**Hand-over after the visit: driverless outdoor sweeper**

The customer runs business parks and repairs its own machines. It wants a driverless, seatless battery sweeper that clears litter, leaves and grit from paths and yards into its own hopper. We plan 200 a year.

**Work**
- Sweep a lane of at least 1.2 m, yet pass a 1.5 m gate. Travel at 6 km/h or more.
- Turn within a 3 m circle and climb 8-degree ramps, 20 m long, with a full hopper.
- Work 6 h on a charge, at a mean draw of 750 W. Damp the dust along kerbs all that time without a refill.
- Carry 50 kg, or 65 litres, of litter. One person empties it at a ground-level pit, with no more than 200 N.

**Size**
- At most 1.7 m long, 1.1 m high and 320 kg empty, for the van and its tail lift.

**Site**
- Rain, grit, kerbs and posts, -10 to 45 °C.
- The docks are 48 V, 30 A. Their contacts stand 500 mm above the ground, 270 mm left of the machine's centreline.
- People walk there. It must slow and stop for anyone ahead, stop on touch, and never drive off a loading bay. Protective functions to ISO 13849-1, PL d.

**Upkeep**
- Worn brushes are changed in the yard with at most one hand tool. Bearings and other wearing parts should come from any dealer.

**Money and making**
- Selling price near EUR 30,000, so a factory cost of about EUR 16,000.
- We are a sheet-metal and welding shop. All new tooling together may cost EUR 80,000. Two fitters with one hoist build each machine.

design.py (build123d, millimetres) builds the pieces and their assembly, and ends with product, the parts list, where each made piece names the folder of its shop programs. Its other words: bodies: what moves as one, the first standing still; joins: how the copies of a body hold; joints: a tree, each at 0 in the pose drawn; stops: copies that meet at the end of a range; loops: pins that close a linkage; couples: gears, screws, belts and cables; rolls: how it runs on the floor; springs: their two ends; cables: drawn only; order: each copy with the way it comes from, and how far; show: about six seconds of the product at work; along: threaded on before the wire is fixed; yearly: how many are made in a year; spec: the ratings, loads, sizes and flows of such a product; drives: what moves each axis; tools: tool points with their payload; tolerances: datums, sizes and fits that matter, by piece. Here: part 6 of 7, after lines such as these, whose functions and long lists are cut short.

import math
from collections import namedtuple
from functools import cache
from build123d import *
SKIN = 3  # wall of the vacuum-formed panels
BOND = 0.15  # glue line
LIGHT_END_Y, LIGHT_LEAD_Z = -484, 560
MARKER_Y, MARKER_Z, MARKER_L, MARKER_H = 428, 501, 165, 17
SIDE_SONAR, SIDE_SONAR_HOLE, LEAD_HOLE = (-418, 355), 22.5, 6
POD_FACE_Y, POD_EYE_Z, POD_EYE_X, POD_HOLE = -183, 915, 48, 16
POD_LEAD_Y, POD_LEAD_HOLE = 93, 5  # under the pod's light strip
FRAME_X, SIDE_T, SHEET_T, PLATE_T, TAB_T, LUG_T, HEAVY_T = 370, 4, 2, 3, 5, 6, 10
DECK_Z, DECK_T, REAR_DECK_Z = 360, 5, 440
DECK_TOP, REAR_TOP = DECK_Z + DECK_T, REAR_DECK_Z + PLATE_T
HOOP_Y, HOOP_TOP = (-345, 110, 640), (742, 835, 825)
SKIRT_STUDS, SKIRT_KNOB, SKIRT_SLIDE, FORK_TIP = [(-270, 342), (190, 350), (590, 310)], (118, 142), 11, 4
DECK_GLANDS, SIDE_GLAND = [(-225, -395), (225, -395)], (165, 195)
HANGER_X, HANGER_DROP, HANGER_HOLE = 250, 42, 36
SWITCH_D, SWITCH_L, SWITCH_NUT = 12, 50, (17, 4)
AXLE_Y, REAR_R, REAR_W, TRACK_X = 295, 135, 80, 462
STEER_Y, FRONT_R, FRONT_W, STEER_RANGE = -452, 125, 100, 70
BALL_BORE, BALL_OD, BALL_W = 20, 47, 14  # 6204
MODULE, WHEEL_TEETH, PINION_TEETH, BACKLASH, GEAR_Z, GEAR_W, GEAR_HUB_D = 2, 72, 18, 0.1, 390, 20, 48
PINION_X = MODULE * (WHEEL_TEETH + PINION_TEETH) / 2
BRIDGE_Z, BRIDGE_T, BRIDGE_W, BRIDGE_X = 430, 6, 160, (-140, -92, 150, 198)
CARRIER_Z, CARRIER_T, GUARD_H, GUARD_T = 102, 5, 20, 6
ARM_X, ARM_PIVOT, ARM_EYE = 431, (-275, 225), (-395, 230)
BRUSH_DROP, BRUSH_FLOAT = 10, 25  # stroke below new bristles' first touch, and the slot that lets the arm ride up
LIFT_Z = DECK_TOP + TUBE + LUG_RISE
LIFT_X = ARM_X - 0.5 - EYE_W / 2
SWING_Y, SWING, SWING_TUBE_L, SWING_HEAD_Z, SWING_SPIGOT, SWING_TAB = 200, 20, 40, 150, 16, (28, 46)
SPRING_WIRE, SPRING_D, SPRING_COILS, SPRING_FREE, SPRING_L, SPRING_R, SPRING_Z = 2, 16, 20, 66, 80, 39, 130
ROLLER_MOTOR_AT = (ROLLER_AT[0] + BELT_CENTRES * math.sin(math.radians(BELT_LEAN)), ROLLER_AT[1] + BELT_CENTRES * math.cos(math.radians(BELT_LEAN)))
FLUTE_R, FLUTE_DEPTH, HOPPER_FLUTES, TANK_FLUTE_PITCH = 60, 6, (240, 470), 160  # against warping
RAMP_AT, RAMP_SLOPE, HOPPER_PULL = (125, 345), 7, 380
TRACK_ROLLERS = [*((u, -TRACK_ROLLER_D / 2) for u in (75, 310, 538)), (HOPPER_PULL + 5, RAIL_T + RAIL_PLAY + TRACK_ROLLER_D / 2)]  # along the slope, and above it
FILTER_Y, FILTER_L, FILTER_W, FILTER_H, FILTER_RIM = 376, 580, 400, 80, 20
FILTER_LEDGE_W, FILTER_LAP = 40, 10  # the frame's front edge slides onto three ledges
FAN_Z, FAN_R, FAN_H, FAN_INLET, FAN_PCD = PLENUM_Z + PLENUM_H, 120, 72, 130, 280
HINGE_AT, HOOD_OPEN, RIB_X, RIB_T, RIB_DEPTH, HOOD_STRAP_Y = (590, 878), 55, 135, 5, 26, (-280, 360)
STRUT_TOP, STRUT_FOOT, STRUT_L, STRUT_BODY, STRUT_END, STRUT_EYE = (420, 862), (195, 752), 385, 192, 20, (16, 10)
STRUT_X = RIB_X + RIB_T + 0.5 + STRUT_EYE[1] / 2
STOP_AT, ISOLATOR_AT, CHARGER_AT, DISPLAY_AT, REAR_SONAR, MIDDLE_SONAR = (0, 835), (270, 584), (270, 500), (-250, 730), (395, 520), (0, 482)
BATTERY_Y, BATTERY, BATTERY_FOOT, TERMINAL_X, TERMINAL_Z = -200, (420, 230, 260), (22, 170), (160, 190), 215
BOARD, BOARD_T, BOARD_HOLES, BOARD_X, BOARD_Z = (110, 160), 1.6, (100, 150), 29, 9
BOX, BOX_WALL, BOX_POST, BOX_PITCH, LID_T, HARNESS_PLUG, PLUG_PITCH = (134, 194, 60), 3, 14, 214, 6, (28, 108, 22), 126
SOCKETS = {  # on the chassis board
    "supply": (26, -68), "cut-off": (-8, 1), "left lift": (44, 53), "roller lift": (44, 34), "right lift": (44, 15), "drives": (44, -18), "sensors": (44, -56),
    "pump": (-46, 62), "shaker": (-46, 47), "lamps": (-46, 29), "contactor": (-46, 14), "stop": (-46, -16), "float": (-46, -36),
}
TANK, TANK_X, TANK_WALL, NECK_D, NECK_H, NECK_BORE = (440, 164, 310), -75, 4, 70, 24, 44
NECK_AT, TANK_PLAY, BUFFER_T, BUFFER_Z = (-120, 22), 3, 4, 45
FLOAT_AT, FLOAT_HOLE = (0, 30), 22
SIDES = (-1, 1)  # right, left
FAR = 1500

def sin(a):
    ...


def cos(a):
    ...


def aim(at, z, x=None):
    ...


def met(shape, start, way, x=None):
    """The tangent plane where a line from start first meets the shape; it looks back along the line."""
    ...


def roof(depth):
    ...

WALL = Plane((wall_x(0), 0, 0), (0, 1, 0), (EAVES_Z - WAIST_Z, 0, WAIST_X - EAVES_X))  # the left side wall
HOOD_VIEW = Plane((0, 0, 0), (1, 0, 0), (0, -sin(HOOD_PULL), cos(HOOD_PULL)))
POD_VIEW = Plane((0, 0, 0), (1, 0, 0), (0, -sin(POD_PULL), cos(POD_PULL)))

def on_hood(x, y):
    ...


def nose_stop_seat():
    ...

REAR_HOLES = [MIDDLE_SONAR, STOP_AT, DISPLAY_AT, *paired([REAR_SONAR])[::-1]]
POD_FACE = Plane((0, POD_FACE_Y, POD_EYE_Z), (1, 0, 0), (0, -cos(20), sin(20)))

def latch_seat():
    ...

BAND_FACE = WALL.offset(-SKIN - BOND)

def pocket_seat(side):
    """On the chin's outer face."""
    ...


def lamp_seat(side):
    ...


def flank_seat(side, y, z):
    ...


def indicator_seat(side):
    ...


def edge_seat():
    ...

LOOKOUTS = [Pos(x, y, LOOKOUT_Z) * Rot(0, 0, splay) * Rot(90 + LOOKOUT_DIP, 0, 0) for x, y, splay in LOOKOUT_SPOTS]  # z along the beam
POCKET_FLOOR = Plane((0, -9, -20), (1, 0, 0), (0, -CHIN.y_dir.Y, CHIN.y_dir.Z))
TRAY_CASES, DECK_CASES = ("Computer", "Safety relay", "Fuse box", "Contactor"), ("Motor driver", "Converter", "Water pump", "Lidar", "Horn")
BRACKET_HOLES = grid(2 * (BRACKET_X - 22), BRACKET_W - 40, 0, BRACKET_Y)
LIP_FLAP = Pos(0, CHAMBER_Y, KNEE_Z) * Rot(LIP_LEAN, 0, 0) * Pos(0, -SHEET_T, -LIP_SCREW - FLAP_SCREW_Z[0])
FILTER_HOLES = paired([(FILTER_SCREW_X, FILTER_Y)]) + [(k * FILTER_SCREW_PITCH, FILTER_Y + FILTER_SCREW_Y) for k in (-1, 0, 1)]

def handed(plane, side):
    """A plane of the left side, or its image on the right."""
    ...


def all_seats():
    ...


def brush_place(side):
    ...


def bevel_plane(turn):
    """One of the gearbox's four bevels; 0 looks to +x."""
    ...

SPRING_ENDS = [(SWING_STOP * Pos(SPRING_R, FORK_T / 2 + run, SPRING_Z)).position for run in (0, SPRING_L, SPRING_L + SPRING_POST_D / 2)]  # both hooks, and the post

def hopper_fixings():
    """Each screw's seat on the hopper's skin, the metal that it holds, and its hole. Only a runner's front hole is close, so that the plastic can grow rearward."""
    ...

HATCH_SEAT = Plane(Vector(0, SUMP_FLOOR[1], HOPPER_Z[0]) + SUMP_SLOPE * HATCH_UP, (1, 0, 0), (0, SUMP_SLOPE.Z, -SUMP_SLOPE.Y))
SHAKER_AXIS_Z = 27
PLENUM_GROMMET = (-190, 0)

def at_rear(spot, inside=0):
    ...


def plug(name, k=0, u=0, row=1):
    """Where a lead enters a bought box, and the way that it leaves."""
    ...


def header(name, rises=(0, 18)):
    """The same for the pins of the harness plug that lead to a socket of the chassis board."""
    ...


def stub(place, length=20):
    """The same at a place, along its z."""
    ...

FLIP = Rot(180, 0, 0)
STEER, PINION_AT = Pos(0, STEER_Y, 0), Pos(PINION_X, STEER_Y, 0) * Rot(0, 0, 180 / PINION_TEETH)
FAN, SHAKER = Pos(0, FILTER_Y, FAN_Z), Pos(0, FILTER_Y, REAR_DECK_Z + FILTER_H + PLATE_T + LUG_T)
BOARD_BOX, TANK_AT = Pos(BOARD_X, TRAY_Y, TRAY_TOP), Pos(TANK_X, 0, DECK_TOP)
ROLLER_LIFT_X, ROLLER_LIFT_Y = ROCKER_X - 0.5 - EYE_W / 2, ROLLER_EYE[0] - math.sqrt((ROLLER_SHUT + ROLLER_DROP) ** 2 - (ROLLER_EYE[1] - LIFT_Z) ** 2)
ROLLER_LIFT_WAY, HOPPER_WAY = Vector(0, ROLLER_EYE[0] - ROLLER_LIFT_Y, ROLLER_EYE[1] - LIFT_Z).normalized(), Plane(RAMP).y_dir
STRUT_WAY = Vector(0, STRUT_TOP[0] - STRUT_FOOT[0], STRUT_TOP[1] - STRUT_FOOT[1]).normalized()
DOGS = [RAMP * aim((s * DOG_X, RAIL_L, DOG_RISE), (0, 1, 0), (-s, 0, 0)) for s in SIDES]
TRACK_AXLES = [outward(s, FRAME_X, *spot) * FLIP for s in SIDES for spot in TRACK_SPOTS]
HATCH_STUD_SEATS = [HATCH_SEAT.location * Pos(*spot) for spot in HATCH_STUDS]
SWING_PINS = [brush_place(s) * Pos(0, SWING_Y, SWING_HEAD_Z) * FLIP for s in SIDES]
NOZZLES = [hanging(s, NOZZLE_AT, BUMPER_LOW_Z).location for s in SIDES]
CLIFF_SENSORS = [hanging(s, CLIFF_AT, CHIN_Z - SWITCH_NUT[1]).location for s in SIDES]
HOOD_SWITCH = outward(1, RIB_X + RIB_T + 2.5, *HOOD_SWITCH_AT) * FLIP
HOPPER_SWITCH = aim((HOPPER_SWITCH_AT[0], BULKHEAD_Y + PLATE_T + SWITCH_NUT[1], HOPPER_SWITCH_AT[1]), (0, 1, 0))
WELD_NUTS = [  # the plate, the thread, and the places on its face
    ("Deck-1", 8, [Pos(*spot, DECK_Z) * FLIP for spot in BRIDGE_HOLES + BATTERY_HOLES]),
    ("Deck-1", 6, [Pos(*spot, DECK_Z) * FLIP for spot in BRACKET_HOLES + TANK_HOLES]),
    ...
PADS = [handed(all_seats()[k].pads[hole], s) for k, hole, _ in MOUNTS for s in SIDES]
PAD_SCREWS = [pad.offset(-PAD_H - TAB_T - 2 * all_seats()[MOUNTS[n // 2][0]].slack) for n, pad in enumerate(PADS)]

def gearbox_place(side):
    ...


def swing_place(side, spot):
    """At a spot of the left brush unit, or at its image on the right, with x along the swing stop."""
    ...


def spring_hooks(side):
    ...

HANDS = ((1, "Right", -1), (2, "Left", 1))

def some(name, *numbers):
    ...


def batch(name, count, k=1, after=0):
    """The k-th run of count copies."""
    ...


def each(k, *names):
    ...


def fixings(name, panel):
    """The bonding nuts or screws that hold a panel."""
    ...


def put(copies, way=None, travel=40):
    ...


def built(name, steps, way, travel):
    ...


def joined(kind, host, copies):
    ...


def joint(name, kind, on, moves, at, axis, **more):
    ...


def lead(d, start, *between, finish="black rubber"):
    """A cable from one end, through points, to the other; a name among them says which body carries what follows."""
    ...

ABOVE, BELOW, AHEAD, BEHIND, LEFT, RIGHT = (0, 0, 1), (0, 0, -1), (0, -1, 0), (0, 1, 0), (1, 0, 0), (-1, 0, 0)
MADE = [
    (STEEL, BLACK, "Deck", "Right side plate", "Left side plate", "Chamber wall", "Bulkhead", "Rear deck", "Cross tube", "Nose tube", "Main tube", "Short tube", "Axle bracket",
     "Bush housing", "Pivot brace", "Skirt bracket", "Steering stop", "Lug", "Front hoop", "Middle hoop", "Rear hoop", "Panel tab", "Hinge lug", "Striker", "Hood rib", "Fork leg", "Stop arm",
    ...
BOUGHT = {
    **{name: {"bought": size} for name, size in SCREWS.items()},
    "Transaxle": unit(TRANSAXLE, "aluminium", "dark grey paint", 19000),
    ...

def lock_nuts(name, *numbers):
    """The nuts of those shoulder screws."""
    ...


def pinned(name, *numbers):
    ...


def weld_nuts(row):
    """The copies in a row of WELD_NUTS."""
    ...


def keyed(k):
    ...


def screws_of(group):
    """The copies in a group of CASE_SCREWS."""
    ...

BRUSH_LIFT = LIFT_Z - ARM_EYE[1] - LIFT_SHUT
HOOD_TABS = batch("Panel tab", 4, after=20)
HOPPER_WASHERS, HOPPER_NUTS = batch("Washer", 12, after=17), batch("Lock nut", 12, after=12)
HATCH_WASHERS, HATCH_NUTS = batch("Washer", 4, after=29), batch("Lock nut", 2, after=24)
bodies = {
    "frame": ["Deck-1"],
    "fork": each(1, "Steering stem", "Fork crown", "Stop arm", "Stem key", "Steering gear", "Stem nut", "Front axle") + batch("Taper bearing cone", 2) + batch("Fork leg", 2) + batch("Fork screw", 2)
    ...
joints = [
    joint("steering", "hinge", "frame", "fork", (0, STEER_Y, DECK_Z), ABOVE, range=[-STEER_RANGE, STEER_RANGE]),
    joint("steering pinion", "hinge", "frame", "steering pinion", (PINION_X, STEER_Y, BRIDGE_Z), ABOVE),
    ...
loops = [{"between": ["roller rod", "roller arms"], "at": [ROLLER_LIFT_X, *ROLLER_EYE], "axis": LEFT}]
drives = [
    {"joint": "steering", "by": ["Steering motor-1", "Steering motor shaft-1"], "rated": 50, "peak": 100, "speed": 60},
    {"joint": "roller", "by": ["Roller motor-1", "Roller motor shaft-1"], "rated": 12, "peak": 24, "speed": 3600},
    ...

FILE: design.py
for k, hand, s in HANDS:
    side, spindle = hand.lower(), Plane(brush_place(s)).offset(CARRIER_Z)
    bodies |= {
        f"{side} wheel": each(k, "Half shaft", "Rear rim", "Rear tyre") + batch("Wheel bolt", 4, k),
        f"{side} brush arm": each(k, "Brush arm", "Pivot tube", "Swing head", "Swing pin", "Spring post", "Swing spring", "Swing screw") + [f"Pivot washer-{4 + k}"] + batch("Bush", 2, k) + pinned("Arm screw", k),
        f"{side} brush carrier": each(k, "Motor carrier", "Swing tube", "Swing stop", "Brush guard", "Guard cover", "Tangle wire", "Brush motor") + [f"{hand} drive cover-1"] + batch("Gearbox screw", 4, k)
        + batch("Cover screw", 4, k) + batch("Bush", 2, k, 6),
        f"{side} brush": each(k, "Brush motor shaft", "Brush hub", "Side brush") + batch("Brush screw", 3, k) + keyed(k),
        f"{side} actuator": each(k, "Lift actuator"),
        f"{side} rod": each(k, "Lift rod"),
        f"{side} clamp": each(k, "Hopper clamp"),
        f"{side} strut": each(k, "Gas spring body"),
        f"{side} strut rod": each(k, "Gas spring rod"),
    }
    joints += [
        joint(f"{side} wheel", "hinge", "frame", f"{side} wheel", (s * FRAME_X, AXLE_Y, REAR_R), LEFT),
        joint(f"{side} brush arm", "hinge", "frame", f"{side} brush arm", (s * LIFT_X, *ARM_PIVOT), LEFT),
        joint(f"{side} brush swing", "hinge", f"{side} brush arm", f"{side} brush carrier", SWING_PINS[k - 1].position, spindle.z_dir * -s, range=[0, SWING]),
        joint(f"{side} brush", "hinge", f"{side} brush carrier", f"{side} brush", spindle.origin, spindle.z_dir),
        joint(f"{side} actuator swing", "hinge", "frame", f"{side} actuator", (s * LIFT_X, ARM_EYE[0], LIFT_Z), LEFT),
        joint(f"{side} brush lift", "slide", f"{side} actuator", f"{side} rod", (s * LIFT_X, *ARM_EYE), ABOVE, range=[-BRUSH_DROP, BRUSH_LIFT]),
        # the knob is slackened a turn before the clamp swings; that turn is no joint here
        joint(f"{side} clamp", "hinge", "frame", f"{side} clamp", DOGS[k - 1].position, HOPPER_WAY * -s, holds_by=each(k, "Clamp knob", "Hopper clamp")),
        joint(f"{side} strut swing", "hinge", "frame", f"{side} strut rod", (s * STRUT_X, *STRUT_FOOT), LEFT),
        joint(f"{side} strut stroke", "slide", f"{side} strut rod", f"{side} strut", (s * STRUT_X, *STRUT_TOP), STRUT_WAY),
    ]
    loops += [{"between": [f"{side} rod", f"{side} brush arm"], "at": [s * LIFT_X, *ARM_EYE], "axis": LEFT}, {"between": [f"{side} strut", "hood"], "at": [s * STRUT_X, *STRUT_TOP], "axis": LEFT}]
    drives += [
        # one motor drives both wheels through the differential; each is listed with half its torque
        {"joint": f"{side} wheel", "by": ["Transaxle-1", f"Half shaft-{k}"], "rated": 23, "peak": 69, "speed": 900, "brake": True, "with": f"{HANDS[k % 2][1].lower()} wheel"},
        {"joint": f"{side} brush", "by": each(k, "Brush motor", "Brush motor shaft"), "rated": 6, "peak": 12, "speed": 600},
        {"joint": f"{side} brush lift", "by": each(k, "Lift actuator", "Lift rod"), "rated": 750, "peak": 900, "speed": 12},
    ]

# ---- Joins: MIG welds on the steelwork, projection welds under the weld nuts; methacrylate adhesive or tape on the panels

HOOP_TABS = {"Front hoop-1": batch("Panel tab", 6), "Middle hoop-1": batch("Panel tab", 4, after=6), "Rear hoop-1": batch("Panel tab", 6, after=10)}
PANELS = ["Nose fairing", "Rear cover", "Bumper", "Hood", *(f"{hand} {kind} panel" for _, hand, _ in HANDS for kind in ("side", "shoulder"))]

joins = [
    *joined("weld", "Deck-1", [*each(1, "Right side plate", "Left side plate", "Bulkhead", "Cross tube", "Nose tube", "Deck doubler"), *batch("Main tube", 2), *batch("Short tube", 2), *batch("Steering stop", 2), *some("Panel tab", 17, 18)]),
    *joined("weld", "Rear deck-1", ["Bulkhead-1", "Tail bracket-1", *some("Cross tube", 2, 3)]),
    *joined("weld", "Bulkhead-1", ["Sill plate-1", *batch("Filter ledge", 3)]),
    *joined("weld", "Deck-1", ["Bumper beam-1", *batch("Cliff bracket", 3)]),
    *joined("weld", "Chamber wall-1", ["Gate hood-1", *batch("Gate cheek", 2)]),
    *joined("weld", "Gate hood-1", batch("Gate cheek", 2)),
    *joined("weld", "Cross tube-1", ["Front hoop-1", "Deck doubler-1", *batch("Lug", 2), *batch("Main tube", 2), *batch("Short tube", 2), *some("Panel tab", 19, 20)]),
    *joined("weld", "Nose tube-1", ["Deck doubler-1", "Radar stand-1", *batch("Short tube", 2), *batch("Radar shelf", 2)]),
    *joined("weld", "Cross tube-2", ["Middle hoop-1"]),
    *joined("weld", "Middle hoop-1", [*batch("Strut lug", 2), *batch("Cable hanger", 2), *batch("Backing bar", 2)]),
    *joined("weld", "Cross tube-3", ["Rear hoop-1"]),
    *joined("weld", "Short tube-2", ["Lug-3"]),
    *joined("weld", "Front hoop-1", ["Striker-1", "Switch bracket-1"]),
    *joined("weld", "Steering bridge-1", batch("Gear guard", 2)),
    *joined("weld", "Shaker frame-1", ["Shaker pad-1"]),
    *joined("weld", "Belt guard plate-1", ["Belt guard rim-1", *batch("Guard post", 2)]),
    *(join for row, (plate, *_) in enumerate(WELD_NUTS) for join in joined("weld", plate, weld_nuts(row))),
    *joined("weld", "Rear hoop-1", batch("Hinge lug", 2)),
    *(join for hoop, tabs in HOOP_TABS.items() for join in joined("weld", hoop, tabs)),
    *joined("weld", "Fork crown-1", ["Steering stem-1", "Stop arm-1", *batch("Fork leg", 2)]),
    *joined("press", "Steering head-1", [*batch("Taper bearing cup", 2), "Stem seal-1"]),
    *joined("press", "Steering stem-1", batch("Taper bearing cone", 2)),
    *joined("press", "Front rim-1", batch("Bearing outer ring", 2)),
    *joined("press", "Front axle-1", batch("Bearing inner ring", 2)),
    *joined("press", "Idler hub-1", batch("Bearing inner ring", 2, 2)),
    *joined("press", "Drive hub-1", batch("Bearing inner ring", 2, 3)),
    *joined("press", "Steering bridge-1", ["Stem bush-1"]),
    *joined("snap", "Water tank-1", ["Tank cap-1", "Float switch-1"]),
    *joined("glue", "Tank strap-1", ["Tank pad-1", *some("Tank buffer", 2, 4)]),
    *joined("glue", "Battery-1", ["Tank buffer-1"]),
    *joined("glue", "Filter cover-1", batch("Fan nut", 3)),
    *joined("glue", "Bulkhead-1", ["Mouth seal-1", "Tank buffer-3"]),
    *joined("glue", "Rear deck-1", ["Cover seal-1"]),
    *joined("glue", "Hopper hatch-1", ["Hatch seal-1"]),
    *joined("glue", "Filter frame-1", ["Hopper seal-1", "Filter seal-1"]),
    *(join for panel in PANELS for join in joined("glue", f"{panel}-1", fixings("Bonding nut", panel))),
    *joined("glue", "Bumper-1", [*batch("Bumper lamp", 2), *batch("Sensor pocket", 2), "Safety edge-1", "Nose bezel-1", "Right corner cap-1", "Left corner cap-1"]),
    *joined("glue", "Nose bezel-1", ["Lidar window-1"]),
    *joined("glue", "Nose fairing-1", ["Front light strip-1", "Hood seal-1"]),
    *joined("glue", "Rear cover-1", ["Rear roof panel-1"]),
    *joined("glue", "Hood-1", ["Roof strip-1", "Camera pod-1", "Latch plate-1"]),
    *joined("glue", "Camera pod-1", ["Camera-1", "Pod light strip-1"]),
]
for k, hand, s in HANDS:
    joins += [
        *joined("weld", f"{hand} side plate-1", [*each(1, "Chamber wall", "Bulkhead", "Rear deck", "Pivot brace"), *batch("Skirt bracket", 4, k)]),
        *joined("weld", f"{hand} side plate-1", each(k, "Mudguard", "Clamp post", "Axle bracket", "Bush housing", "Pivot pin", "Main tube")),
        *joined("weld", f"Hinge lug-{k}", [f"Hood stop-{k}"]),
        *joined("weld", f"Short tube-{k}", [f"Radar shelf-{k}"]),
        *joined("weld", f"Brush arm-{k}", each(k, "Pivot tube", "Swing head")),
        *joined("weld", f"Swing head-{k}", each(k, "Swing pin", "Spring post")),
        *joined("weld", f"Swing tube-{k}", [f"Swing stop-{k}"]),
        *joined("weld", f"Motor carrier-{k}", each(k, "Brush guard", "Tangle wire", "Swing tube", "Swing stop")),
        *joined("weld", f"Hood rib-{k}", HOOD_TABS[k - 1 :: 2]),
        *joined("snap", f"Brush guard-{k}", [f"Guard cover-{k}"]),
        *joined("press", f"Pivot tube-{k}", batch("Bush", 2, k)),
        *joined("press", f"Swing tube-{k}", batch("Bush", 2, k, 6)),
        *joined("press", f"Bush housing-{k}", [f"Bush-{4 + k}"]),
        *joined("press", f"Bearing housing-{k}", batch("Bearing outer ring", 2, k + 1)),
        *joined("glue", f"{hand} skirt-1", batch("Bonding nut", 4, k, len(PADS))),
        *joined("glue", f"{hand} band-1", [f"{hand} side panel-1", f"Side marker lamp-{k}"]),
        *joined("glue", f"{hand} shoulder panel-1", [f"{hand} trim strip-1", "Hood seal-1"]),
        *joined("glue", f"{hand} trim strip-1", batch("Trim reflector", 2, k)),
        *joined("glue", f"{hand} corner cap-1", [f"{hand} corner lamp-1"]),
    ]

# ---- Order of assembly


def index(copy):
    return int(copy.rpartition("-")[2]) - 1


def tab_way(copy):
    """The way that a panel tab looks."""
    return handed(all_seats()[index(copy) // 2].face, SIDES[index(copy) % 2]).z_dir


def steered(copies, *moves):
    return {"put": [copies] if isinstance(copies, str) else copies, "path": [list(move) for move in moves]}


def bonded(panel):
    return [put(copy, -PADS[index(copy)].z_dir, 14) for copy in fixings("Bonding nut", panel)]


def screwed(panel, x=390, y=520, z=560):
    """No screw shows outside: a panel's screws are handed in at x, y, z, and driven from inside."""
    steps = []
    for copy in fixings("Panel screw", panel):
        seat = PAD_SCREWS[index(copy)]
        clear = seat.offset(-14).origin
        steps.append(steered(copy, clear - seat.origin, (math.copysign(x, clear.X) - clear.X, 0, z - clear.Z), (0, y - clear.Y, 0)))
    return steps


def both(name, travel=40, after=0, inward=False):
    """A pair of copies, each from its own side."""
    return [put(f"{name}-{after + k}", (-s if inward else s, 0, 0), travel) for k, _, s in HANDS]


def in_turn(copies, way, travel=40):
    return [put(copy, way, travel) for copy in copies]


def nuts_on(plate):
    """Weld nuts follow their plate in the order, though they are projection welded while it is still loose"""
    return [put(weld_nuts(row), Plane(places[0]).z_dir, 15) for row, (host, _, places) in enumerate(WELD_NUTS) if host == plate]


def bearing(k):
    return each(k, "Bearing inner ring", "Bearing outer ring")


order = [
    put("Deck-1"), *nuts_on("Deck-1"), put(batch("Steering stop", 2) + batch("Cliff bracket", 3), BELOW),
    put(["Cross tube-1", "Nose tube-1"], ABOVE), put(["Deck doubler-1", *batch("Short tube", 2), *batch("Main tube", 2)], ABOVE, 60),
    put("Bulkhead-1", BEHIND), *nuts_on("Bulkhead-1"), put("Sill plate-1", AHEAD), put(batch("Filter ledge", 3), BEHIND), put("Right side plate-1", RIGHT), put("Left side plate-1", LEFT), *nuts_on("Left side plate-1"),
    *nuts_on("Right side plate-1"), put("Chamber wall-1", BELOW, 300), *nuts_on("Chamber wall-1"),
    put(batch("Gate cheek", 2), AHEAD), *nuts_on("Gate cheek-1"), *nuts_on("Gate cheek-2"), put("Gate hood-1", AHEAD, 80), *nuts_on("Gate hood-1"), put("Pivot brace-1", AHEAD, 60), *both("Clamp post"),
    *both("Bush housing", inward=True), *both("Pivot pin"), *both("Axle bracket", inward=True), *nuts_on("Axle bracket-1"), *nuts_on("Axle bracket-2"), *both("Mudguard"),
    put(batch("Skirt bracket", 4), RIGHT), put(batch("Skirt bracket", 4, 2), LEFT), put("Rear deck-1", ABOVE), *nuts_on("Rear deck-1"), put(some("Cross tube", 2, 3), ABOVE),
    put(["Tail bracket-1", "Radar stand-1", *batch("Lug", 3), *batch("Radar shelf", 2)], ABOVE),
    put(list(HOOP_TABS), ABOVE), put(batch("Hinge lug", 2), (0, -1, 1)), put("Striker-1", ABOVE), *(put(tab, tab_way(tab)) for tab in batch("Panel tab", 20)),
    put("Bumper beam-1", BELOW), *both("Hood stop"), put(batch("Strut lug", 2), (0, 1, -1)), put("Switch bracket-1", (0, 0.3, 1)), put(batch("Cable hanger", 2), BELOW), *both("Backing bar"),
    *both("Bush", after=4), put(batch("Cable gland", 2), ABOVE), put(batch("Gland nut", 2), BELOW), put("Cable gland-3", LEFT), put("Gland nut-3", RIGHT), put(batch("Hanger grommet", 2), AHEAD),
    put("Hood sensor-1", LEFT), put("Sensor nut-1", RIGHT), put("Sensor nut-2", LEFT, 50), put("Hopper sensor-1", AHEAD), put("Sensor nut-3", BEHIND), put("Sensor nut-4", AHEAD, 50),
    put("Mouth seal-1", BEHIND), put("Cover seal-1", ABOVE), *(put(batch(name, len(TRACK_ROLLERS), k), (-s, 0, 0), 50) for name in ("Track roller", "Axle screw") for k, _, s in HANDS),
    *(step for k, _, s in HANDS for step in (steered(batch("Runner glide", 2, k), (-80 * s, 0, 0), (0, 500, 0)), put(batch("Lock nut", 2, k, 26), (s, 0, 0), 14))),
    *(step for k, place in enumerate(LOOKOUTS, 1) for step in (
        *in_turn([f"Cliff sensor-{2 + k}", f"Sensor nut-{9 + 2 * k}"], Plane(place).z_dir, 110), steered(f"Sensor nut-{10 + 2 * k}", Plane(place).z_dir * (6 - SWITCH_L), Plane(place).y_dir * -50))),
    put(batch("Corner flap", 2), -Plane(LIP_FLAP).z_dir), *in_turn([batch("Corner clamp strip", 2), batch("Flap screw", 4, 3)], -Plane(LIP_FLAP).y_dir, 20),
    *(step for k, _, s in HANDS for step in (*in_turn([f"Cheek flap-{k}", f"Short clamp strip-{4 + k}"], BELOW), put(batch("Flap screw", 2, k, 20), (-s, 0, 0), 20))),
    *in_turn(["Front flap-1", "Front clamp strip-1", batch("Flap screw", 4)], AHEAD, 20),
    *built("steering", [
        put("Fork crown-1"), put(batch("Fork leg", 2), BELOW), put("Steering stem-1", ABOVE), put("Stop arm-1", ABOVE), put("Stem seal-1", ABOVE, 170), put("Taper bearing cone-1", ABOVE, 160),
        *built("head", [put("Steering head-1"), put("Taper bearing cup-1", BELOW), put("Taper bearing cup-2", ABOVE)], ABOVE, 170), put("Taper bearing cone-2", ABOVE, 100), put("Stem key-1", LEFT),
        *built("front wheel", [put(["Front rim-1", "Front tyre-1"]), put(bearing(1), RIGHT), put("Front axle-1", LEFT, 120), put(bearing(2), LEFT), *both("Bearing spacer")], BELOW, 170),
        *both("Fork screw"),
    ], BELOW, 400),
    put(batch("Head screw", 4), ABOVE), put("Steering gear-1", ABOVE, 80), put("Stem nut-1", ABOVE, 60),
    *built("steering drive", [
        put("Steering bridge-1"), put("Gear guard-1", AHEAD), put("Gear guard-2", BEHIND), put("Stem bush-1", ABOVE),
        put(["Steering motor-1", "Steering motor shaft-1"], ABOVE, 60), put(batch("Motor screw", 4), ABOVE), put("Motor key-3", Plane(PINION_AT).x_dir, 15),
        *in_turn(["Steering pinion-1", "Washer-3", "Shaft screw-3"], BELOW, 60),
    ], ABOVE, 100),
    put(batch("Bridge washer", 4), ABOVE), put(batch("Bridge screw", 4), ABOVE), put(each(1, "Steering encoder", "Encoder shaft"), ABOVE), put(screws_of("encoder"), ABOVE), put("Encoder set screw-1", RIGHT, 25),
    put("Rear flap-1", BEHIND, 20), put("Long clamp strip-1", BEHIND, 20), put(batch("Flap screw", 4, 2), BEHIND, 20),
    put(["Transaxle-1", *batch("Half shaft", 2)], BELOW, 160), put(batch("Axle bolt", 4), BELOW, 50),
    put("Side flap-2", BELOW, 100), put(batch("Short clamp strip", 2, 2), RIGHT), put(batch("Flap screw", 4, 5), RIGHT),
    put([*batch("Motor driver", 3), *batch("Safety radar", 3), *each(1, "Converter", "Water pump", "Lidar", "Horn")], ABOVE, 60), put(screws_of("deck"), ABOVE),
    *both("Shaft collar", inward=True), put("Cross shaft-1", LEFT, 800),
    *built("drive arm", [
        put("Drive arm-1"), put("Bearing housing-2", LEFT, 50), put(batch("Housing screw", 3, 2), LEFT), put(bearing(6), LEFT), put("Bearing spacer-4", RIGHT), put(bearing(5), RIGHT), put("Drive hub-1", RIGHT, 110),
        put(["Roller motor-1", "Roller motor shaft-1"], RIGHT, 60), put(batch("Washer", 4, after=9), LEFT), put(batch("Motor screw", 4, 2), LEFT),
    ], LEFT, 280),
    put(batch("Pulley key", 2), BEHIND, 15), put(["Roller pulley-1", "Motor pulley-1"], LEFT, 50),
    {"put": ["Toothed belt-1"], "in_place": "wound"},  # endless: it goes on with the motor's pulley, and is tensioned in the motor's slots
    put(["Hub washer-2", "Pulley washer-1", "Pivot washer-3"], LEFT), put(["Hub screw-2", "Shaft screw-4", "Pivot screw-3"], LEFT), put("Roller brush-1", RIGHT, 800),
    *built("belt guard", [put("Belt guard plate-1"), put(["Belt guard rim-1", *batch("Guard post", 2)], RIGHT)], LEFT, 100), put(batch("Guard screw", 2), LEFT, 80),
    *built("roller door", [put("Roller door-1"), *nuts_on("Roller door-1"), put("Side flap-1", LEFT), put(batch("Short clamp strip", 2), LEFT), put(batch("Flap screw", 4, 4), LEFT)], RIGHT, 120),
    *built("idler arm", [
        put("Idler arm-1"), put("Bearing housing-1", RIGHT, 50), put(batch("Housing screw", 3), RIGHT), put(bearing(4), RIGHT), put("Bearing spacer-3", LEFT), put(bearing(3), LEFT), put("Idler hub-1", LEFT, 60),
        *in_turn(["Hub washer-1", "Hub screw-1"], RIGHT),
    ], RIGHT, 180),
    *in_turn(["Pivot washer-4", "Idler knob-1"], RIGHT), put(batch("Star knob", 3), RIGHT), put(batch("Set screw", 2), BELOW, 20),
    put(each(1, "Roller lift actuator", "Roller lift rod"), ABOVE, 120), *both("Shoulder screw", after=2), steered(lock_nuts("Shoulder screw", 3), (14, 0, 0), (0, 60, 0)),
    put(lock_nuts("Shoulder screw", 4), RIGHT, 14),
    *built("bumper", [
        put("Bumper-1"), *bonded("Bumper"), put(["Safety edge-1", *batch("Bumper lamp", 2)], AHEAD, 260),
        *(step for k, hand, _ in HANDS for step in built(f"{hand} pocket", [put(f"Sensor pocket-{k}"), put(f"Ultrasonic sensor-{k}", AHEAD), put(f"Panel nut-{6 + k}", BEHIND)], BEHIND, 30)),
        put(batch("Cliff sensor", 2) + batch("Spray nozzle", 2), BELOW, 60), put(some("Sensor nut", 5, 7), BELOW), put(some("Sensor nut", 6, 8, 9, 10), ABOVE, 50),
    ], AHEAD, 300),
    *screwed("Bumper", 90, -570, 340)[:2], *screwed("Bumper", 450, -460, 340)[2:],
    *(step for k, _, s in HANDS for step in (
        put(f"Ultrasonic sensor-{5 + k}", flank_seat(s, *SIDE_SONAR).z_dir), steered(f"Panel nut-{8 + k}", flank_seat(s, *SIDE_SONAR).z_dir * -18, (0, 0, -22), (-40 * s, 0, 0), (0, 0, -80)))),
]
for k, hand, s in HANDS:
    out, back, spindle, box = (s, 0, 0), (-s, 0, 0), Plane(brush_place(s)), gearbox_place(s)
    order += [
        put(each(k, "Rear rim", "Rear tyre"), out, 80), put(batch("Wheel bolt", 4, k), out, 70),
        put(each(k, "Lift actuator", "Lift rod"), BELOW, 200), put(f"Shoulder screw-{k}", out, 45), put(lock_nuts("Shoulder screw", k), back, 14),
        *built(f"{hand} brush unit", [
            put(f"Motor carrier-{k}"), put(f"Swing tube-{k}", spindle.z_dir), put(f"Brush guard-{k}", -spindle.z_dir), put(each(k, "Swing stop", "Tangle wire"), spindle.z_dir),
            put(f"Bush-{2 * k + 5}", -spindle.z_dir), put(f"Bush-{2 * k + 6}", spindle.z_dir), put(f"Guard cover-{k}", spindle.x_dir * s * cos(30) - spindle.y_dir * sin(30), 120),
            put(each(k, "Brush motor", "Brush motor shaft"), spindle.z_dir, 140), put(batch("Gearbox screw", 4, k), -spindle.z_dir),
            put(f"{hand} drive cover-1", spindle.z_dir, 80), *(put(batch("Cover screw", 2, 2 * k - 1 + j), Plane(box * bevel_plane(-90 * j).location).z_dir) for j in (0, 1)),
            *built(f"{hand} brush arm", [
                put(f"Swing head-{k}"), put(each(k, "Swing pin", "Spring post"), -spindle.z_dir), put(f"Brush arm-{k}", spindle.z_dir), put(f"Pivot tube-{k}", back, 60),
                put(f"Bush-{2 * k - 1}", back), put(f"Bush-{2 * k}", out),
            ], spindle.z_dir, 100),
            *in_turn([f"Pivot washer-{4 + k}", f"Swing screw-{k}"], -spindle.z_dir), steered(f"Swing spring-{k}", Plane(swing_place(s, SPRING_ENDS[0])).x_dir * SPRING_D, (spindle.y_dir - spindle.x_dir * s) * 100),
            put(f"Motor key-{k}", spindle.x_dir, 15), *in_turn(each(k, "Brush hub", "Washer", "Shaft screw", "Side brush"), -spindle.z_dir), put(batch("Brush screw", 3, k), -spindle.z_dir),
        ], out, 320),
        *in_turn(each(k, "Pivot washer", "Pivot screw"), out), put(f"Arm screw-{k}", out, 45), put(lock_nuts("Arm screw", k), back, 14),
    ]
# The skin goes on while the body is still empty and open, so that a straight driver reaches its screws.
order += [
    *built("nose", [put("Nose fairing-1"), *bonded("Nose fairing"), put("Front light strip-1", POD_VIEW.z_dir),
                    put("Emergency stop button-2", nose_stop_seat().z_dir, 60), put("Panel nut-11", -nose_stop_seat().z_dir, 50)], (0, -1, 1), 300), *screwed("Nose fairing"),
    *(step for _, hand, s in HANDS for step in (put(f"{hand} corner cap-1", (s, -1, 0.5)), put(f"{hand} corner lamp-1", AHEAD))), put("Nose bezel-1", AHEAD), put("Lidar window-1", AHEAD),
]
for k, hand, s in HANDS:
    out, panel = (s, 0, 0), f"{hand} side panel"
    order += [
        *built(panel, [put(f"{panel}-1"), put(f"{hand} band-1", (-s, 0, 0)), put(f"Side marker lamp-{k}", out), *bonded(panel)], out, 60), *screwed(panel), put(f"Handle-{k}", out),
        *in_turn([batch("Washer", 2, k, 3), batch("Handle screw", 2, k)], -handed(WALL, s).z_dir),
        {"group": f"{hand} skirt", "steps": [put(f"{hand} skirt-1"), *in_turn([batch("Bonding nut", 4, k, len(PADS)), batch("Skirt stud", 3, k)], (-s, 0, 0))]},
        steered(f"@{hand} skirt", (0, SKIRT_SLIDE, 0), (160 * s, 0, 0)), put(f"Star knob-{7 + k}", (-s, 0, 0), 20),
    ]
order += [
    put("Tank buffer-3", AHEAD), put("Water tank-1", ABOVE, 500), put("Tank cap-1", ABOVE), put("Float switch-1", ABOVE, 310),
    *built("tank strap", [put("Tank strap-1"), put("Tank pad-1", BELOW), put("Tank buffer-2", LEFT), put("Tank buffer-4", RIGHT)], ABOVE, 330), put(some("Deck screw", 5, 6), ABOVE),
    *built("shaker frame", [put("Shaker frame-1"), put("Shaker pad-1", ABOVE)], ABOVE, 100), put(batch("Shaker screw", 4), ABOVE),
    put(["Shaker motor-1", "Shaker weight-1"], ABOVE), put(screws_of("shaker"), ABOVE),
    {"group": "filter cover", "steps": [put("Filter cover-1"), put("Cover grommet-1", ABOVE), put(batch("Fan nut", 3), BELOW)]}, steered("@filter cover", (0, 0, 50), (0, 60, 0), (0, 0, 132), (0, 590, 0)),
    put(batch("Washer", 4, after=13), ABOVE, 16), put(batch("Star knob", 4, after=3), ABOVE, 18), steered(["Suction fan-1", "Impeller-1"], (0, 0, 10), (0, 500, 0)), put(batch("Fan screw", 3), ABOVE),
]
for k, hand, s in HANDS:
    shoulder, bracket = f"{hand} shoulder panel", f"Controller bracket-{k}"
    order += [
        *built(f"{hand} controller", [put(bracket), *nuts_on(bracket), *in_turn([f"Motor controller-{k}", screws_of(f"{hand.lower()} controller")], (s, 0, 0))], ABOVE, 300),
        put([copy for copy, (x, _) in zip(batch("Deck screw", 4), BRACKET_HOLES) if s * x > 0], ABOVE),
        *built(shoulder, [put(f"{shoulder}-1"), *bonded(shoulder), put(f"{hand} trim strip-1", ABOVE), put(batch("Trim reflector", 2, k), ABOVE)], (s, 0, 1), 100), *screwed(shoulder),
    ]
order += [
    put("Hood seal-1", HOOD_VIEW.z_dir),
    *built("battery", [put("Battery-1"), put("Tank buffer-1", BEHIND)], ABOVE, 590), put(batch("Battery screw", 4), ABOVE),
    {"group": "electronics", "steps": [
        put("Electronics tray-1"), *nuts_on("Electronics tray-1"), *in_turn([each(1, *TRAY_CASES, "Board box"), screws_of("tray"), "Chassis board-1", batch("Board screw", 6)], ABOVE, 70),
        *in_turn(["Board box lid-1", "Harness plug-1", screws_of("lid") + screws_of("plug")], ABOVE),
    ]},
    steered("@electronics", (0, 0, 55), (0, 70, 0), (0, 0, 260)), put(batch("Deck screw", 4, after=6), ABOVE, 20),
    {"group": "hood", "steps": [
        put("Hood-1"), *bonded("Hood"), put(["Roof strip-1", "Latch plate-1"], ABOVE),
        *built("pod", [put("Camera pod-1"), put(["Camera-1", *batch("Camera lamp", 2)], POD_FACE.z_dir), put("Pod light strip-1", ABOVE)], ABOVE, 60),
        put(each(1, "Latch body", "Latch grip"), latch_seat().z_dir), put("Panel nut-1", -latch_seat().z_dir),
        *(step for k, hand, _ in HANDS for step in built(f"{hand} rib", [put(f"Hood rib-{k}"), put(HOOD_TABS[k - 1 :: 2], ABOVE)], BELOW, 60)),
        *(put(copy, -PADS[index(copy)].z_dir, 14) for copy in fixings("Panel screw", "Hood")),
    ]},
    steered("@hood", (0, -90, 0), (0, 0, 200)) | {"turn": {"at": [0, *HINGE_AT], "axis": RIGHT, "angle": 35}},
    *both("Hinge screw", 26), *both("Lock nut", 14, 10, True), steered("Latch tongue-1", latch_seat().z_dir * -5, (0, -30, -20), (0, 0, -18), (0, 90, 0), (0, 0, 70)),
    *(steered(each(k, "Gas spring body", "Gas spring rod"), (60 * s, 0, 0), (0, 0, -80), (0, 560, 0)) for k, _, s in HANDS),
    *both("Strut screw"), *both("Strut screw", after=2), *both("Lock nut", 14, 6, True), *(steered(f"Lock nut-{8 + k}", (-14 * s, 0, 0), (0, 0, -130)) for k, _, s in HANDS),
    *built("rear cover", [
        put("Rear cover-1"), *bonded("Rear cover"), put("Rear roof panel-1", ABOVE),
        put([*each(1, "Emergency stop button", "Display"), *some("Ultrasonic sensor", 3, 4, 5)], BEHIND, 60), put(batch("Panel nut", 5, after=1), AHEAD, 50),
    ], (0, 1, 0.15), 200),
    *screwed("Rear cover", 420), put(each(1, "Isolator switch", "Charging contacts"), BEHIND, 60), put(screws_of("tail"), BEHIND),
    steered("Panel filter-1", (0, 0, -90), (0, 650, 0)),
    {"group": "filter frame", "steps": [put("Filter frame-1"), put("Hopper seal-1", BELOW), put("Filter seal-1", ABOVE)]}, steered("@filter frame", (0, FILTER_LAP + 1, 0), (0, 0, -30), (0, 650, 0)),
    put(batch("Filter screw", len(FILTER_HOLES)), BELOW),
    {"group": "hopper", "steps": [
        put("Hopper-1"), put("Handle-3", BEHIND), put(["Backing bar-3", "Sensor flag-1"], AHEAD), put(batch("Washer", 2, 3, 3), AHEAD), put(batch("Handle screw", 2, 3), AHEAD), *both("Hopper runner"),
        *(step for k, hand, s in HANDS for step in built(f"{hand} wheel bar", [
            put(f"Wheel bar-{k}"), *nuts_on(f"Wheel bar-{k}"), *in_turn([batch("Hopper wheel", 2, k), batch("Axle screw", 2, k, len(TRACK_AXLES))], (-s, 0, 0), 50),
        ], (s, 0, 0), 100)),
        *(put(copy, Plane(seat).z_dir, 25) for copy, (seat, *_) in zip(batch("Hopper screw", 12), hopper_fixings())),
        *(steered(copy, Plane(seat).z_dir * -25, (-seat.position.X, HOPPER_FLUTES[1] - seat.position.Y, 0)) for copy, (seat, *_) in zip(HOPPER_WASHERS + HOPPER_NUTS, 2 * hopper_fixings())),
        *(steered(copy, HATCH_SEAT.z_dir * -30, (-seat.position.X, HOPPER_FLUTES[1] - seat.position.Y, 0)) for copy, seat in zip(HATCH_WASHERS[:2] + batch("Hatch screw", 2), 2 * HATCH_STUD_SEATS)),
        *in_turn([HATCH_WASHERS[2:], HATCH_NUTS], HATCH_SEAT.z_dir),
        *built("hatch", [put("Hopper hatch-1"), put("Hatch seal-1", -HATCH_SEAT.z_dir)], HATCH_SEAT.z_dir, 100), put(batch("Hatch knob", 2), HATCH_SEAT.z_dir),
    ]},
    steered("@hopper", HOPPER_WAY * HOPPER_PULL, (0, 340, 0)),
    *in_turn([batch("Hopper clamp", 2), batch("Clamp knob", 2)], HOPPER_WAY),
]

# ---- Electrics and water. To the rear cover, power runs along the left side and signals along the right.
#
# 48 V, 46 A (170 A peak for seconds): battery, 150 A fuse, isolator, precharged contactor; 35 mm2. Each branch has a fuse and a lead of its own.
#   traction motor 800 W, its spring brake and encoder   right motor controller, 60 A peak   40 A   6 mm2 with brake and signal cores
#   roller motor 800 W and Hall sensors                  left motor controller, 60 A peak    40 A   6 mm2 with signal cores
#   steering motor 200 W, two brush motors 90 W          a motor driver each, 12 A peak      15 A   1.5 mm2 with signal cores
#   fan 200 W                                            its own driver, run over CAN        10 A   1.5 mm2
#   charging contacts, 30 A, and the converter's input   between isolator and contactor      40 and 10 A, 6 and 1.5 mm2
# 24 V, 15 A: converter, to the chassis board (7.5 A fuse), the computer and the safety relay.
#   lamps, contactor coil                                a low-side switch each on the board
#   steering encoder, seven ultrasonic and five cliff sensors   the board's sensor bus, CAN with 24 V
#   float switch                                         the board's float socket: a filtered input, pulled up to 3.3 V; open stops the pump
#   lidar, camera with the pod lamps, display, horn      the computer: Ethernet, GMSL, USB and a switched output, with power
# Safe 24 V, 6.3 A: from the board's fuse through the safety relay's 8 A contacts, and back by the board's cut-off socket.
#   three lift actuators and their potentiometers        a DRV8871 bridge each on the board, 1.6 A
#   pump and shaker                                      a low-side switch each on the board
# 3.3 V, 1 A: on the board. One CAN bus joins board, computer, safety relay, controllers and drivers.
# Safety relay, ten of its twelve inputs: both stop buttons in series, safety edge, hood, hopper, and the outer and inner field of each of three radars.
#   stop   button, edge, hood, hopper or an inner field (0.3 m round the bumper) cuts the safe 24 V and drops the contactor, so that every
#          drive is dead and the brake closes: 0.9 m from 1.67 m/s, 30 mm from 0.3 m/s
#   slow   an outer field (the lane, 3 m ahead) drops the signal output on the traction controller's speed-limit input, 0.3 m/s, and is told to
#          the computer over CAN. The same lead brings encoder and Hall signals back: if the speed isn't down in 0.8 s (1.3 m), the relay stops it
# A step up or down in a forward cliff sensor's beam brakes it to 0.3 m/s; on a drop under the chin the board opens the contactor's coil.
# The pump is pulsed, 12 % of the time, so that the tank's 20 litres outlast the battery.
# The traction controller is set to 1.67 m/s forward and 0.3 m/s in reverse.

RED, BLUE, YELLOW, HOSE = "red plastic", "blue plastic", "yellow plastic", "white plastic"


def terminal(x):
    return stub(aim((x, BATTERY_Y + BATTERY[1] / 2 + 10, DECK_TOP + TERMINAL_Z), BEHIND), 15)


def behind(spot, depth, shift=0):
    return stub(at_rear(spot, depth) * Pos(shift, 0, 0) * FLIP)


def dropped(s, u, v):
    """Down through the deck's gland on that side."""
    x, y = DECK_GLANDS[1]
    return [(s * (x + u), y + v, DECK_Z + rise) for rise in (60, 35, 10, -15, -40)]


def hung(s, angle):
    """Rearward through the hanger on that side."""
    return [(s * (HANGER_X + 7 * cos(angle)), HOOP_Y[1] + run, HOOP_TOP[1] - HANGER_DROP + 7 * sin(angle)) for run in (-35, 0, 35)]


def pocket_end(s):
    return stub(pocket_seat(s).location * POCKET_FLOOR.location * FLIP * Pos(0, 0, 20), 15)


def lamp_end(s):
    return stub(lamp_seat(s).location * FLIP)


def marker_end(s):
    return stub(handed(BAND_FACE, s).location * Pos(MARKER_Y, s * MARKER_Z, 0), -20)


def encoder_end(u):
    return stub(STEER * Pos(u, 0, BRIDGE_Z + BRIDGE_T + 34))


def pigtail(name):
    """Inside the box, from a socket of the board to the harness plug."""
    under = -HARNESS_PLUG[2] - LID_T
    return lead(3, stub(BOARD_BOX * Pos(*SOCKETS[name], BOARD_Z + BOARD_T), 18), header(name, (under, under - 6)))


STRIP_END = stub(aim(met(roof(0), (0, -FAR, LIGHT_LEAD_Z), BEHIND).origin, BEHIND), 24)
cables = [
    # 48 V
    lead(11, terminal(TERMINAL_X[0]), (172, -28, 625), (168, -40, 715), (150, -95, 770), (140, -158, 755), plug("Fuse box", 0, -26, -1), finish=RED),
    lead(11, terminal(TERMINAL_X[1]), (205, -28, 625), (215, -40, 710), (210, -95, 756), (195, -158, 748), plug("Fuse box", 0, 26, -1)),
    lead(11, plug("Fuse box", 0, 13, -1), (186, -155, 770), (236, -50, 782), *hung(1, 270), (280, 540, 700), (276, 660, 596), behind(ISOLATOR_AT, 36, -8), finish=RED),
    lead(11, plug("Contactor", 0, -12), (192, -80, 785), (232, 0, 798), *hung(1, 150), (262, 540, 702), (262, 660, 596), behind(ISOLATOR_AT, 36, 8), finish=RED),
    lead(11, plug("Contactor", 0, 10), (155, -138, 752), plug("Fuse box", 0, -10, -1), finish=RED),
    lead(6, plug("Contactor", 0, -1), (166, -138, 748), plug("Fuse box", 0, 2, -1), finish=RED),
    lead(10, plug("Fuse box", 0, 17), (205, -195, 775), (256, -60, 797), *hung(1, 30), (310, 500, 680), (300, 650, 570), (275, 680, 512), behind(CHARGER_AT, 24)),
    lead(10, plug("Fuse box", 0, -28), (112, -255, 742), (30, -286, 738), (-200, -292, 735), (-320, -265, 680), (-368, -230, 590), plug("Motor controller", 0, -5)),
    lead(10, plug("Fuse box", 0, 28), (225, -228, 745), (320, -228, 690), (368, -226, 590), plug("Motor controller", 1, 5)),
    lead(7, plug("Fuse box", 0, 2), (190, -250, 735), (236, -290, 715), (262, -350, 650), (269, -430, 500), plug("Motor driver", 1, -5)),
    lead(7, plug("Fuse box", 0, -12), (135, -250, 728), (106, -275, 712), (95, -335, 670), (-60, -400, 600), (-190, -470, 480), plug("Motor driver", 2, 20)),
    lead(7, plug("Fuse box", 0, -19), (125, -244, 718), (104, -268, 700), (88, -332, 660), (-80, -375, 600), (-255, -445, 490), plug("Motor driver", 0, -20)),
    lead(7, plug("Fuse box", 0, -5), (162, -195, 772), (150, -40, 800), (80, 200, 800), (15, 345, 805), stub(FAN * Pos(0, 0, FAN_H + 80))),
    lead(6, plug("Fuse box", 0, 9), (200, -205, 730), (232, -150, 715), (228, -60, 680), (185, 0, 600), (176, 8, 470), (200, 4, 432), plug("Converter", 0, 30)[:1]),
    # motors
    lead(12, plug("Motor controller", 0, 30), (-385, -160, 540), (-412, -40, 450), (-425, 80, 345), (-440, 128, 262), (-426, 156, 208), *((-FRAME_X + u, *SIDE_GLAND) for u in (-22, 5, 35)),
         (-260, 172, 208), (-215, 176, 206), [(-180, 176, 185)]),
    # the roller motor's lead stands in a free arch of 460, which keeps a radius of five diameters over the lift's whole stroke
    lead(12, plug("Motor controller", 1, -30), (393, -183, 563), (427, -162, 594), (435, -129, 631), (415, -91, 659), (376, -58, 665), (334, -36, 647), (302, -25, 609), "roller arms",
         stub(Pos(290, ROLLER_MOTOR_AT[0], ROLLER_MOTOR_AT[1] + 38), 30)),
    lead(7, plug("Motor driver", 2, -20), (-150, -440, 540), (20, -440, 640), (70, -448, 648), stub(Pos(PINION_X, STEER_Y, BRIDGE_Z + BRIDGE_T + 165))),
    *(lead(7, plug("Motor driver", k - 1, -20 * s), (s * 252, -415, 448), *dropped(s, 4.5, 0), (s * 240, -385, 250), (s * 290, -360, 255), f"{hand.lower()} brush carrier",
           stub(brush_place(s) * Pos(-106 * s, 106, CARRIER_Z + CARRIER_T + 57))) for k, hand, s in HANDS),
    # 24 V
    *map(pigtail, SOCKETS),
    lead(6, header("supply"), (62, -235, 775), (100, -150, 745), (125, -40, 715), (158, 5, 680), (162, 14, 470), (205, 16, 436), plug("Converter", 0, 15)[:1]),
    lead(6, plug("Computer", 0, -60), (-150, -110, 750), (60, -30, 725), (156, 18, 692), (162, 22, 470), (215, 24, 440), plug("Converter", 0, 0)[:1]),
    lead(4, plug("Safety relay", 0, 25), (225, -270, 758), (255, -190, 720), (245, -70, 680), (190, 15, 610), (172, 30, 475), (230, 30, 440), plug("Converter", 0, -15)[:1]),
    *(lead(d, header(name), (60, -240 - 6 * k, 768 - 5 * k), (125, -278 - 5 * k, 750), plug("Safety relay", 0, -15 - 5 * k)) for k, (name, d) in enumerate((("contactor", 4), ("cut-off", 5), ("stop", 4)))),
    lead(4, plug("Safety relay"), (168, -255, 772), (172, -190, 790), (176, -125, 768), plug("Contactor", 0, -6)),
    lead(5, plug("Safety relay", 0, -5), (150, -262, 756), (90, -190, 775), (-20, -130, 785), (-215, -60, 780), *hung(-1, 225), (-240, 480, 770), (-80, 620, 785), (-10, 665, 812), behind(STOP_AT, 46), finish=YELLOW),
    lead(4, plug("Safety relay", 0, -5), (168, -302, 776), (238, -290, 792), (310, -302, 722), (348, -360, 655), (376, -406, 598), stub(nose_stop_seat().location * FLIP * Pos(0, 0, 46), 15), finish=YELLOW),
    lead(4, plug("Safety relay", 0, 20), (212, -300, 764), (222, -324, 770), stub(HOOD_SWITCH * FLIP * Pos(0, 0, SWITCH_L), 15), finish=YELLOW),
    lead(4, plug("Safety relay", 0, -10), (142, -264, 752), (85, -180, 765), (-20, -115, 770), (-200, -70, 750), (-308, -5, 690), (-313, 0, 430), stub(HOPPER_SWITCH * FLIP * Pos(0, 0, SWITCH_L), 15), finish=YELLOW),
    lead(4, plug("Safety relay", 0, 15), (205, -308, 745), (250, -330, 690), (340, -400, 590), (435, -455, 490), (462, -464, 420), (466, -466, 362), stub(edge_seat().location, -15), finish=YELLOW),
    lead(5, plug("Safety relay", 0, 10), (198, -318, 742), (240, -335, 685), (320, -410, 590), (400, -484, 520), plug("Safety radar", 1), finish=YELLOW),
    lead(5, plug("Safety relay", 0, 5), (165, -320, 742), (110, -332, 700), (-200, -345, 670), (-320, -410, 590), (-400, -484, 520), plug("Safety radar"), finish=YELLOW),
    lead(5, plug("Safety relay", 0, 30), (186, -324, 735), (130, -350, 685), (30, -490, 600), (4, -538, 560), plug("Safety radar", 2), finish=YELLOW),
    lead(6, plug("Safety relay", 0, -30), (110, -306, 756), (20, -306, 752), (-200, -308, 722), (-322, -280, 668), (-366, -246, 585), plug("Motor controller", 0, -24), finish=YELLOW),
    lead(4, header("pump"), (30, -125, 765), (100, 0, 725), (160, 50, 690), (180, 66, 600), (195, 66, 480), (235, 66, 452), plug("Water pump")[:1]),
    lead(4, header("shaker"), (5, -130, 762), (-80, 110, 720), (-180, 340, 680), *((PLENUM_GROMMET[0], FILTER_Y, FAN_Z + rise) for rise in (25, 6, -10, -22)), (-160, FILTER_Y, 560),
         stub(SHAKER * aim((-40, 0, SHAKER_AXIS_Z), RIGHT))),
    lead(6, header("roller lift"), (70, -195, 775), (150, -208, 765), (260, -245, 735), (370, -285, 630), (378, -305, 540), "roller actuator",
         stub(aim((ROLLER_LIFT_X, ROLLER_LIFT_Y, LIFT_Z), ROLLER_LIFT_WAY, LEFT) * aim((0, -58, 30), AHEAD))),
    *(lead(6, header(f"{hand.lower()} lift"), (60 + 8 * s, -200 + 10 * s, 762), (72 + 8 * s, -285, 728), (66 + 14 * s, -338, 700), (s * 300, -385, 590), (s * 395, -435, 500), f"{hand.lower()} actuator",
           stub(Pos(s * LIFT_X, ARM_EYE[0] - 42, LIFT_Z - 15))) for _, hand, s in HANDS),
    # lamps
    lead(4, header("lamps"), (0, -205, 765), (-12, -285, 728), (-8, -338, 700), (-5, -520, 575), STRIP_END),
    *(lead(3, STRIP_END, (s * 60, -565, 535), (s * 240, -592, 420), lamp_end(s)) for s in SIDES),

    *(lead(3, STRIP_END, (s * 60, -560, 532), (s * 270, -590, 425), stub(indicator_seat(s).offset(SKIN).location, -20)) for s in SIDES),
    *(lead(3, header("lamps"), (20 + 25 * s, -140, 775), (s * 240, -10, 735), (s * 370, 110, 690), (s * 410, 390, 540), marker_end(s)) for s in SIDES),
    lead(3, ["hood", *stub(on_hood(0, POD_LEAD_Y).offset(SKIN + 2 * BOND).location, -16)], (10, 0, 915), (6, -68, 904), *stub(on_hood(6, POD_FACE_Y + 90).offset(-10).location, 18), (6, -130, 928),
         stub(POD_FACE.offset(-8).location * Pos(5, 0, 0))[:1]),
    # signals
    lead(5, header("drives"), (5, -230, 778), (-150, -243, 760), plug("Computer", 0, 40), finish=BLUE),
    lead(5, plug("Safety relay", 0, -20), (122, -292, 742), (0, -294, 746), (-150, -264, 748), plug("Computer", 0, 47), finish=BLUE),
    lead(5, plug("Computer", 0, 0), (-215, -210, 750), (-320, -210, 680), (-362, -208, 580), plug("Motor controller", 0, 12), finish=BLUE),
    lead(5, plug("Motor controller", 0, -44), (-358, -290, 545), (-310, -400, 490), (-275, -442, 455), plug("Motor driver", 0, 6), finish=BLUE),
    lead(5, plug("Motor driver", 0, -6), (-235, -462, 448), plug("Motor driver", 2, 5), finish=BLUE),
    lead(5, plug("Motor driver", 2, -8), (-160, -505, 466), (225, -503, 468), plug("Motor driver", 1, 10), finish=BLUE),
    lead(5, plug("Motor controller", 1, 44), (354, -290, 548), (315, -405, 490), (278, -449, 455), plug("Motor driver", 1, 3), finish=BLUE),
    lead(5, plug("Motor controller", 1, -12), (362, -202, 560), (358, -160, 616), (205, 26, 755), (90, 218, 794), (56, 304, 814), stub(FAN * Pos(22, 0, FAN_H + 80)), finish=BLUE),
    lead(5, header("sensors"), (42, -272, 765), (48, -315, 720), (40, -380, 620), encoder_end(0), finish=BLUE),
    lead(3, header("float"), (10, -205, 784), (-55, -30, 745), stub(TANK_AT * Pos(*FLOAT_AT, TANK[2] + 6)), finish=BLUE),
    *(lead(4, encoder_end(12 * s), (s * 45, -405, 505), (s * 190, -392, 475), *dropped(s, -2, -5), (s * 220, -430, 298), (s * 214, -510, 325), (s * 212, -540, 295), pocket_end(s), finish=BLUE) for s in SIDES),
    *(lead(3, pocket_end(s), (s * 200, -545, 296), stub(place * FLIP * Pos(0, 0, SWITCH_L), 15), finish=BLUE) for s, place in zip(SIDES, CLIFF_SENSORS)),
    *(lead(3, pocket_end(s), (s * 240, -535, 322), (s * 295, -502, 345), stub(place * FLIP * Pos(0, 0, SWITCH_L), 12), finish=BLUE) for s, place in zip(SIDES, LOOKOUTS)),
    lead(3, pocket_end(1), (180, -548, 318), (100, -552, 340), (25, -538, 350), stub(LOOKOUTS[2] * FLIP * Pos(0, 0, SWITCH_L), 12), finish=BLUE),
    *(lead(3, pocket_end(s), (s * 235, -540, 318), (s * 400, -500, 335), (s * 448, -460, 345), (s * 450, -430, 352), stub(flank_seat(s, *SIDE_SONAR).offset(-20).location, -10), finish=BLUE) for s in SIDES),
    lead(4, header("sensors"), (0, -220, 795), (-235, -75, 765), *hung(-1, 315), (-385, 560, 620), (-392, 680, 528), behind(REAR_HOLES[-2], 20), finish=BLUE),
    lead(4, behind(REAR_HOLES[-2], 20, -5), (-360, 698, 525), (-200, 695, 505), (-30, 695, 484), behind(MIDDLE_SONAR, 20, 5), finish=BLUE),
    lead(4, behind(MIDDLE_SONAR, 20, -5), (30, 695, 482), (270, 690, 470), (370, 695, 512), behind(REAR_SONAR, 20), finish=BLUE),
    lead(6, plug("Computer", 0, 55), (-170, -290, 752), (-130, -330, 705), (-110, -520, 530), (-70, -584, 468), plug("Lidar", 0, -32), finish=BLUE),
    lead(4, plug("Computer", 0, 65), (-182, -302, 745), (-170, -335, 700), (-135, -530, 520), (-126, -585, 460), plug("Horn"), finish=BLUE),
    lead(6, plug("Computer", 0, -40), (-198, -140, 770), (-256, -40, 795), *hung(-1, 45), (-262, 540, 745), (-258, 665, 730), behind(DISPLAY_AT, 24), finish=BLUE),
    lead(5, plug("Computer", 0, -20), (-186, -155, 780), (-240, -40, 798), *hung(-1, 135), (-230, 440, 785), (-130, 570, 790), (-75, 575, 850), "hood", (-70, 505, 868), (-105, 420, 950), (-110, 380, 959),
         (-110, 340, 959), (-50, 40, 915), (-3, -55, 910), tuple(on_hood(0, POD_FACE_Y + 90).offset(-SKIN / 2).origin), (0, -130, 928), stub(POD_FACE.offset(-8).location, -12)[:1], finish=BLUE),
    # water
    lead(8, stub(Pos(TANK_X + NECK_AT[0], NECK_AT[1], DECK_TOP + TANK_WALL + 1), 290), (TANK_X + NECK_AT[0], NECK_AT[1], 715), (-190, 23, 745), (-160, 30, 768), (120, 60, 730), (170, 72, 640), (180, 72, 490),
         plug("Water pump", 0, 25), finish=HOSE),
    *(lead(6, plug("Water pump", 0, -18 - 6 * s), (300 + 6 * s, 60, 452), (333 + 4 * s, 20, 414), (333 + 4 * s, -120, 409), (333 + 4 * s, -280, 412), (315, -360, 440), (s * 222 + 40, -388, 456),
           *dropped(s, -3.5, 3), (s * 255, -425, 298), (s * 330, -490, 325), (s * 378, -545, 350), stub(place * Pos(0, 0, -22), -10), finish=HOSE) for s, place in zip(SIDES, NOZZLES)),
]


def seats(d, *heights):
    """Bearing seats on z, held to IT6 about their size as drawn."""
    return {"general": "ISO 2768-mK", "features": [{"at": [-d / 2, 0, z], "size": "js6" if d < BALL_OD else "JS6", "ra": 0.8} for z in heights]}


def fits(size, *points):
    return {"general": "ISO 2768-mK", "features": [{"at": list(point), "size": size} for point in points]}


product = {
    "name": "Autonomous outdoor sweeper robot",
    "yearly": 200,
    "pieces": {name: {"folder": name.lower().replace(" ", "_"), "material": material, "finish": finish} for material, finish, *names in MADE for name in names} | BOUGHT,
    "bodies": bodies,
    "joins": joins,
    "joints": joints,
    "loops": loops,
    "stops": [
        {"joint": "hood", "at": 0, "between": ["Hood rib-1", "Front hoop-1"]},
        {"joint": "hood", "at": HOOD_OPEN, "between": ["Hood rib-1", "Hood stop-1"]},
        {"joint": "hopper", "at": 0, "between": ["Hopper-1", "Mouth seal-1"]},
        *({"joint": f"{hand.lower()} brush swing", "at": angle, "between": each(k, "Swing stop", "Swing head")} for k, hand, _ in HANDS for angle in (0, SWING)),
    ],
    "springs": [
        {"copy": f"Swing spring-{k}", "from": [f"{hand.lower()} brush carrier", list(spring_hooks(s)[0])], "to": [f"{hand.lower()} brush arm", list(spring_hooks(s)[1])]} for k, hand, s in HANDS
    ],
    "couples": [
        {"follows": "steering pinion", "drive": "steering", "ratio": -WHEEL_TEETH / PINION_TEETH, "between": ["Steering pinion-1", "Steering gear-1"]},
        {"follows": "roller rotor", "drive": "roller", "between": ["Motor pulley-1", "Roller pulley-1"], "belt": "Toothed belt-1"},
    ],
    "drives": drives,
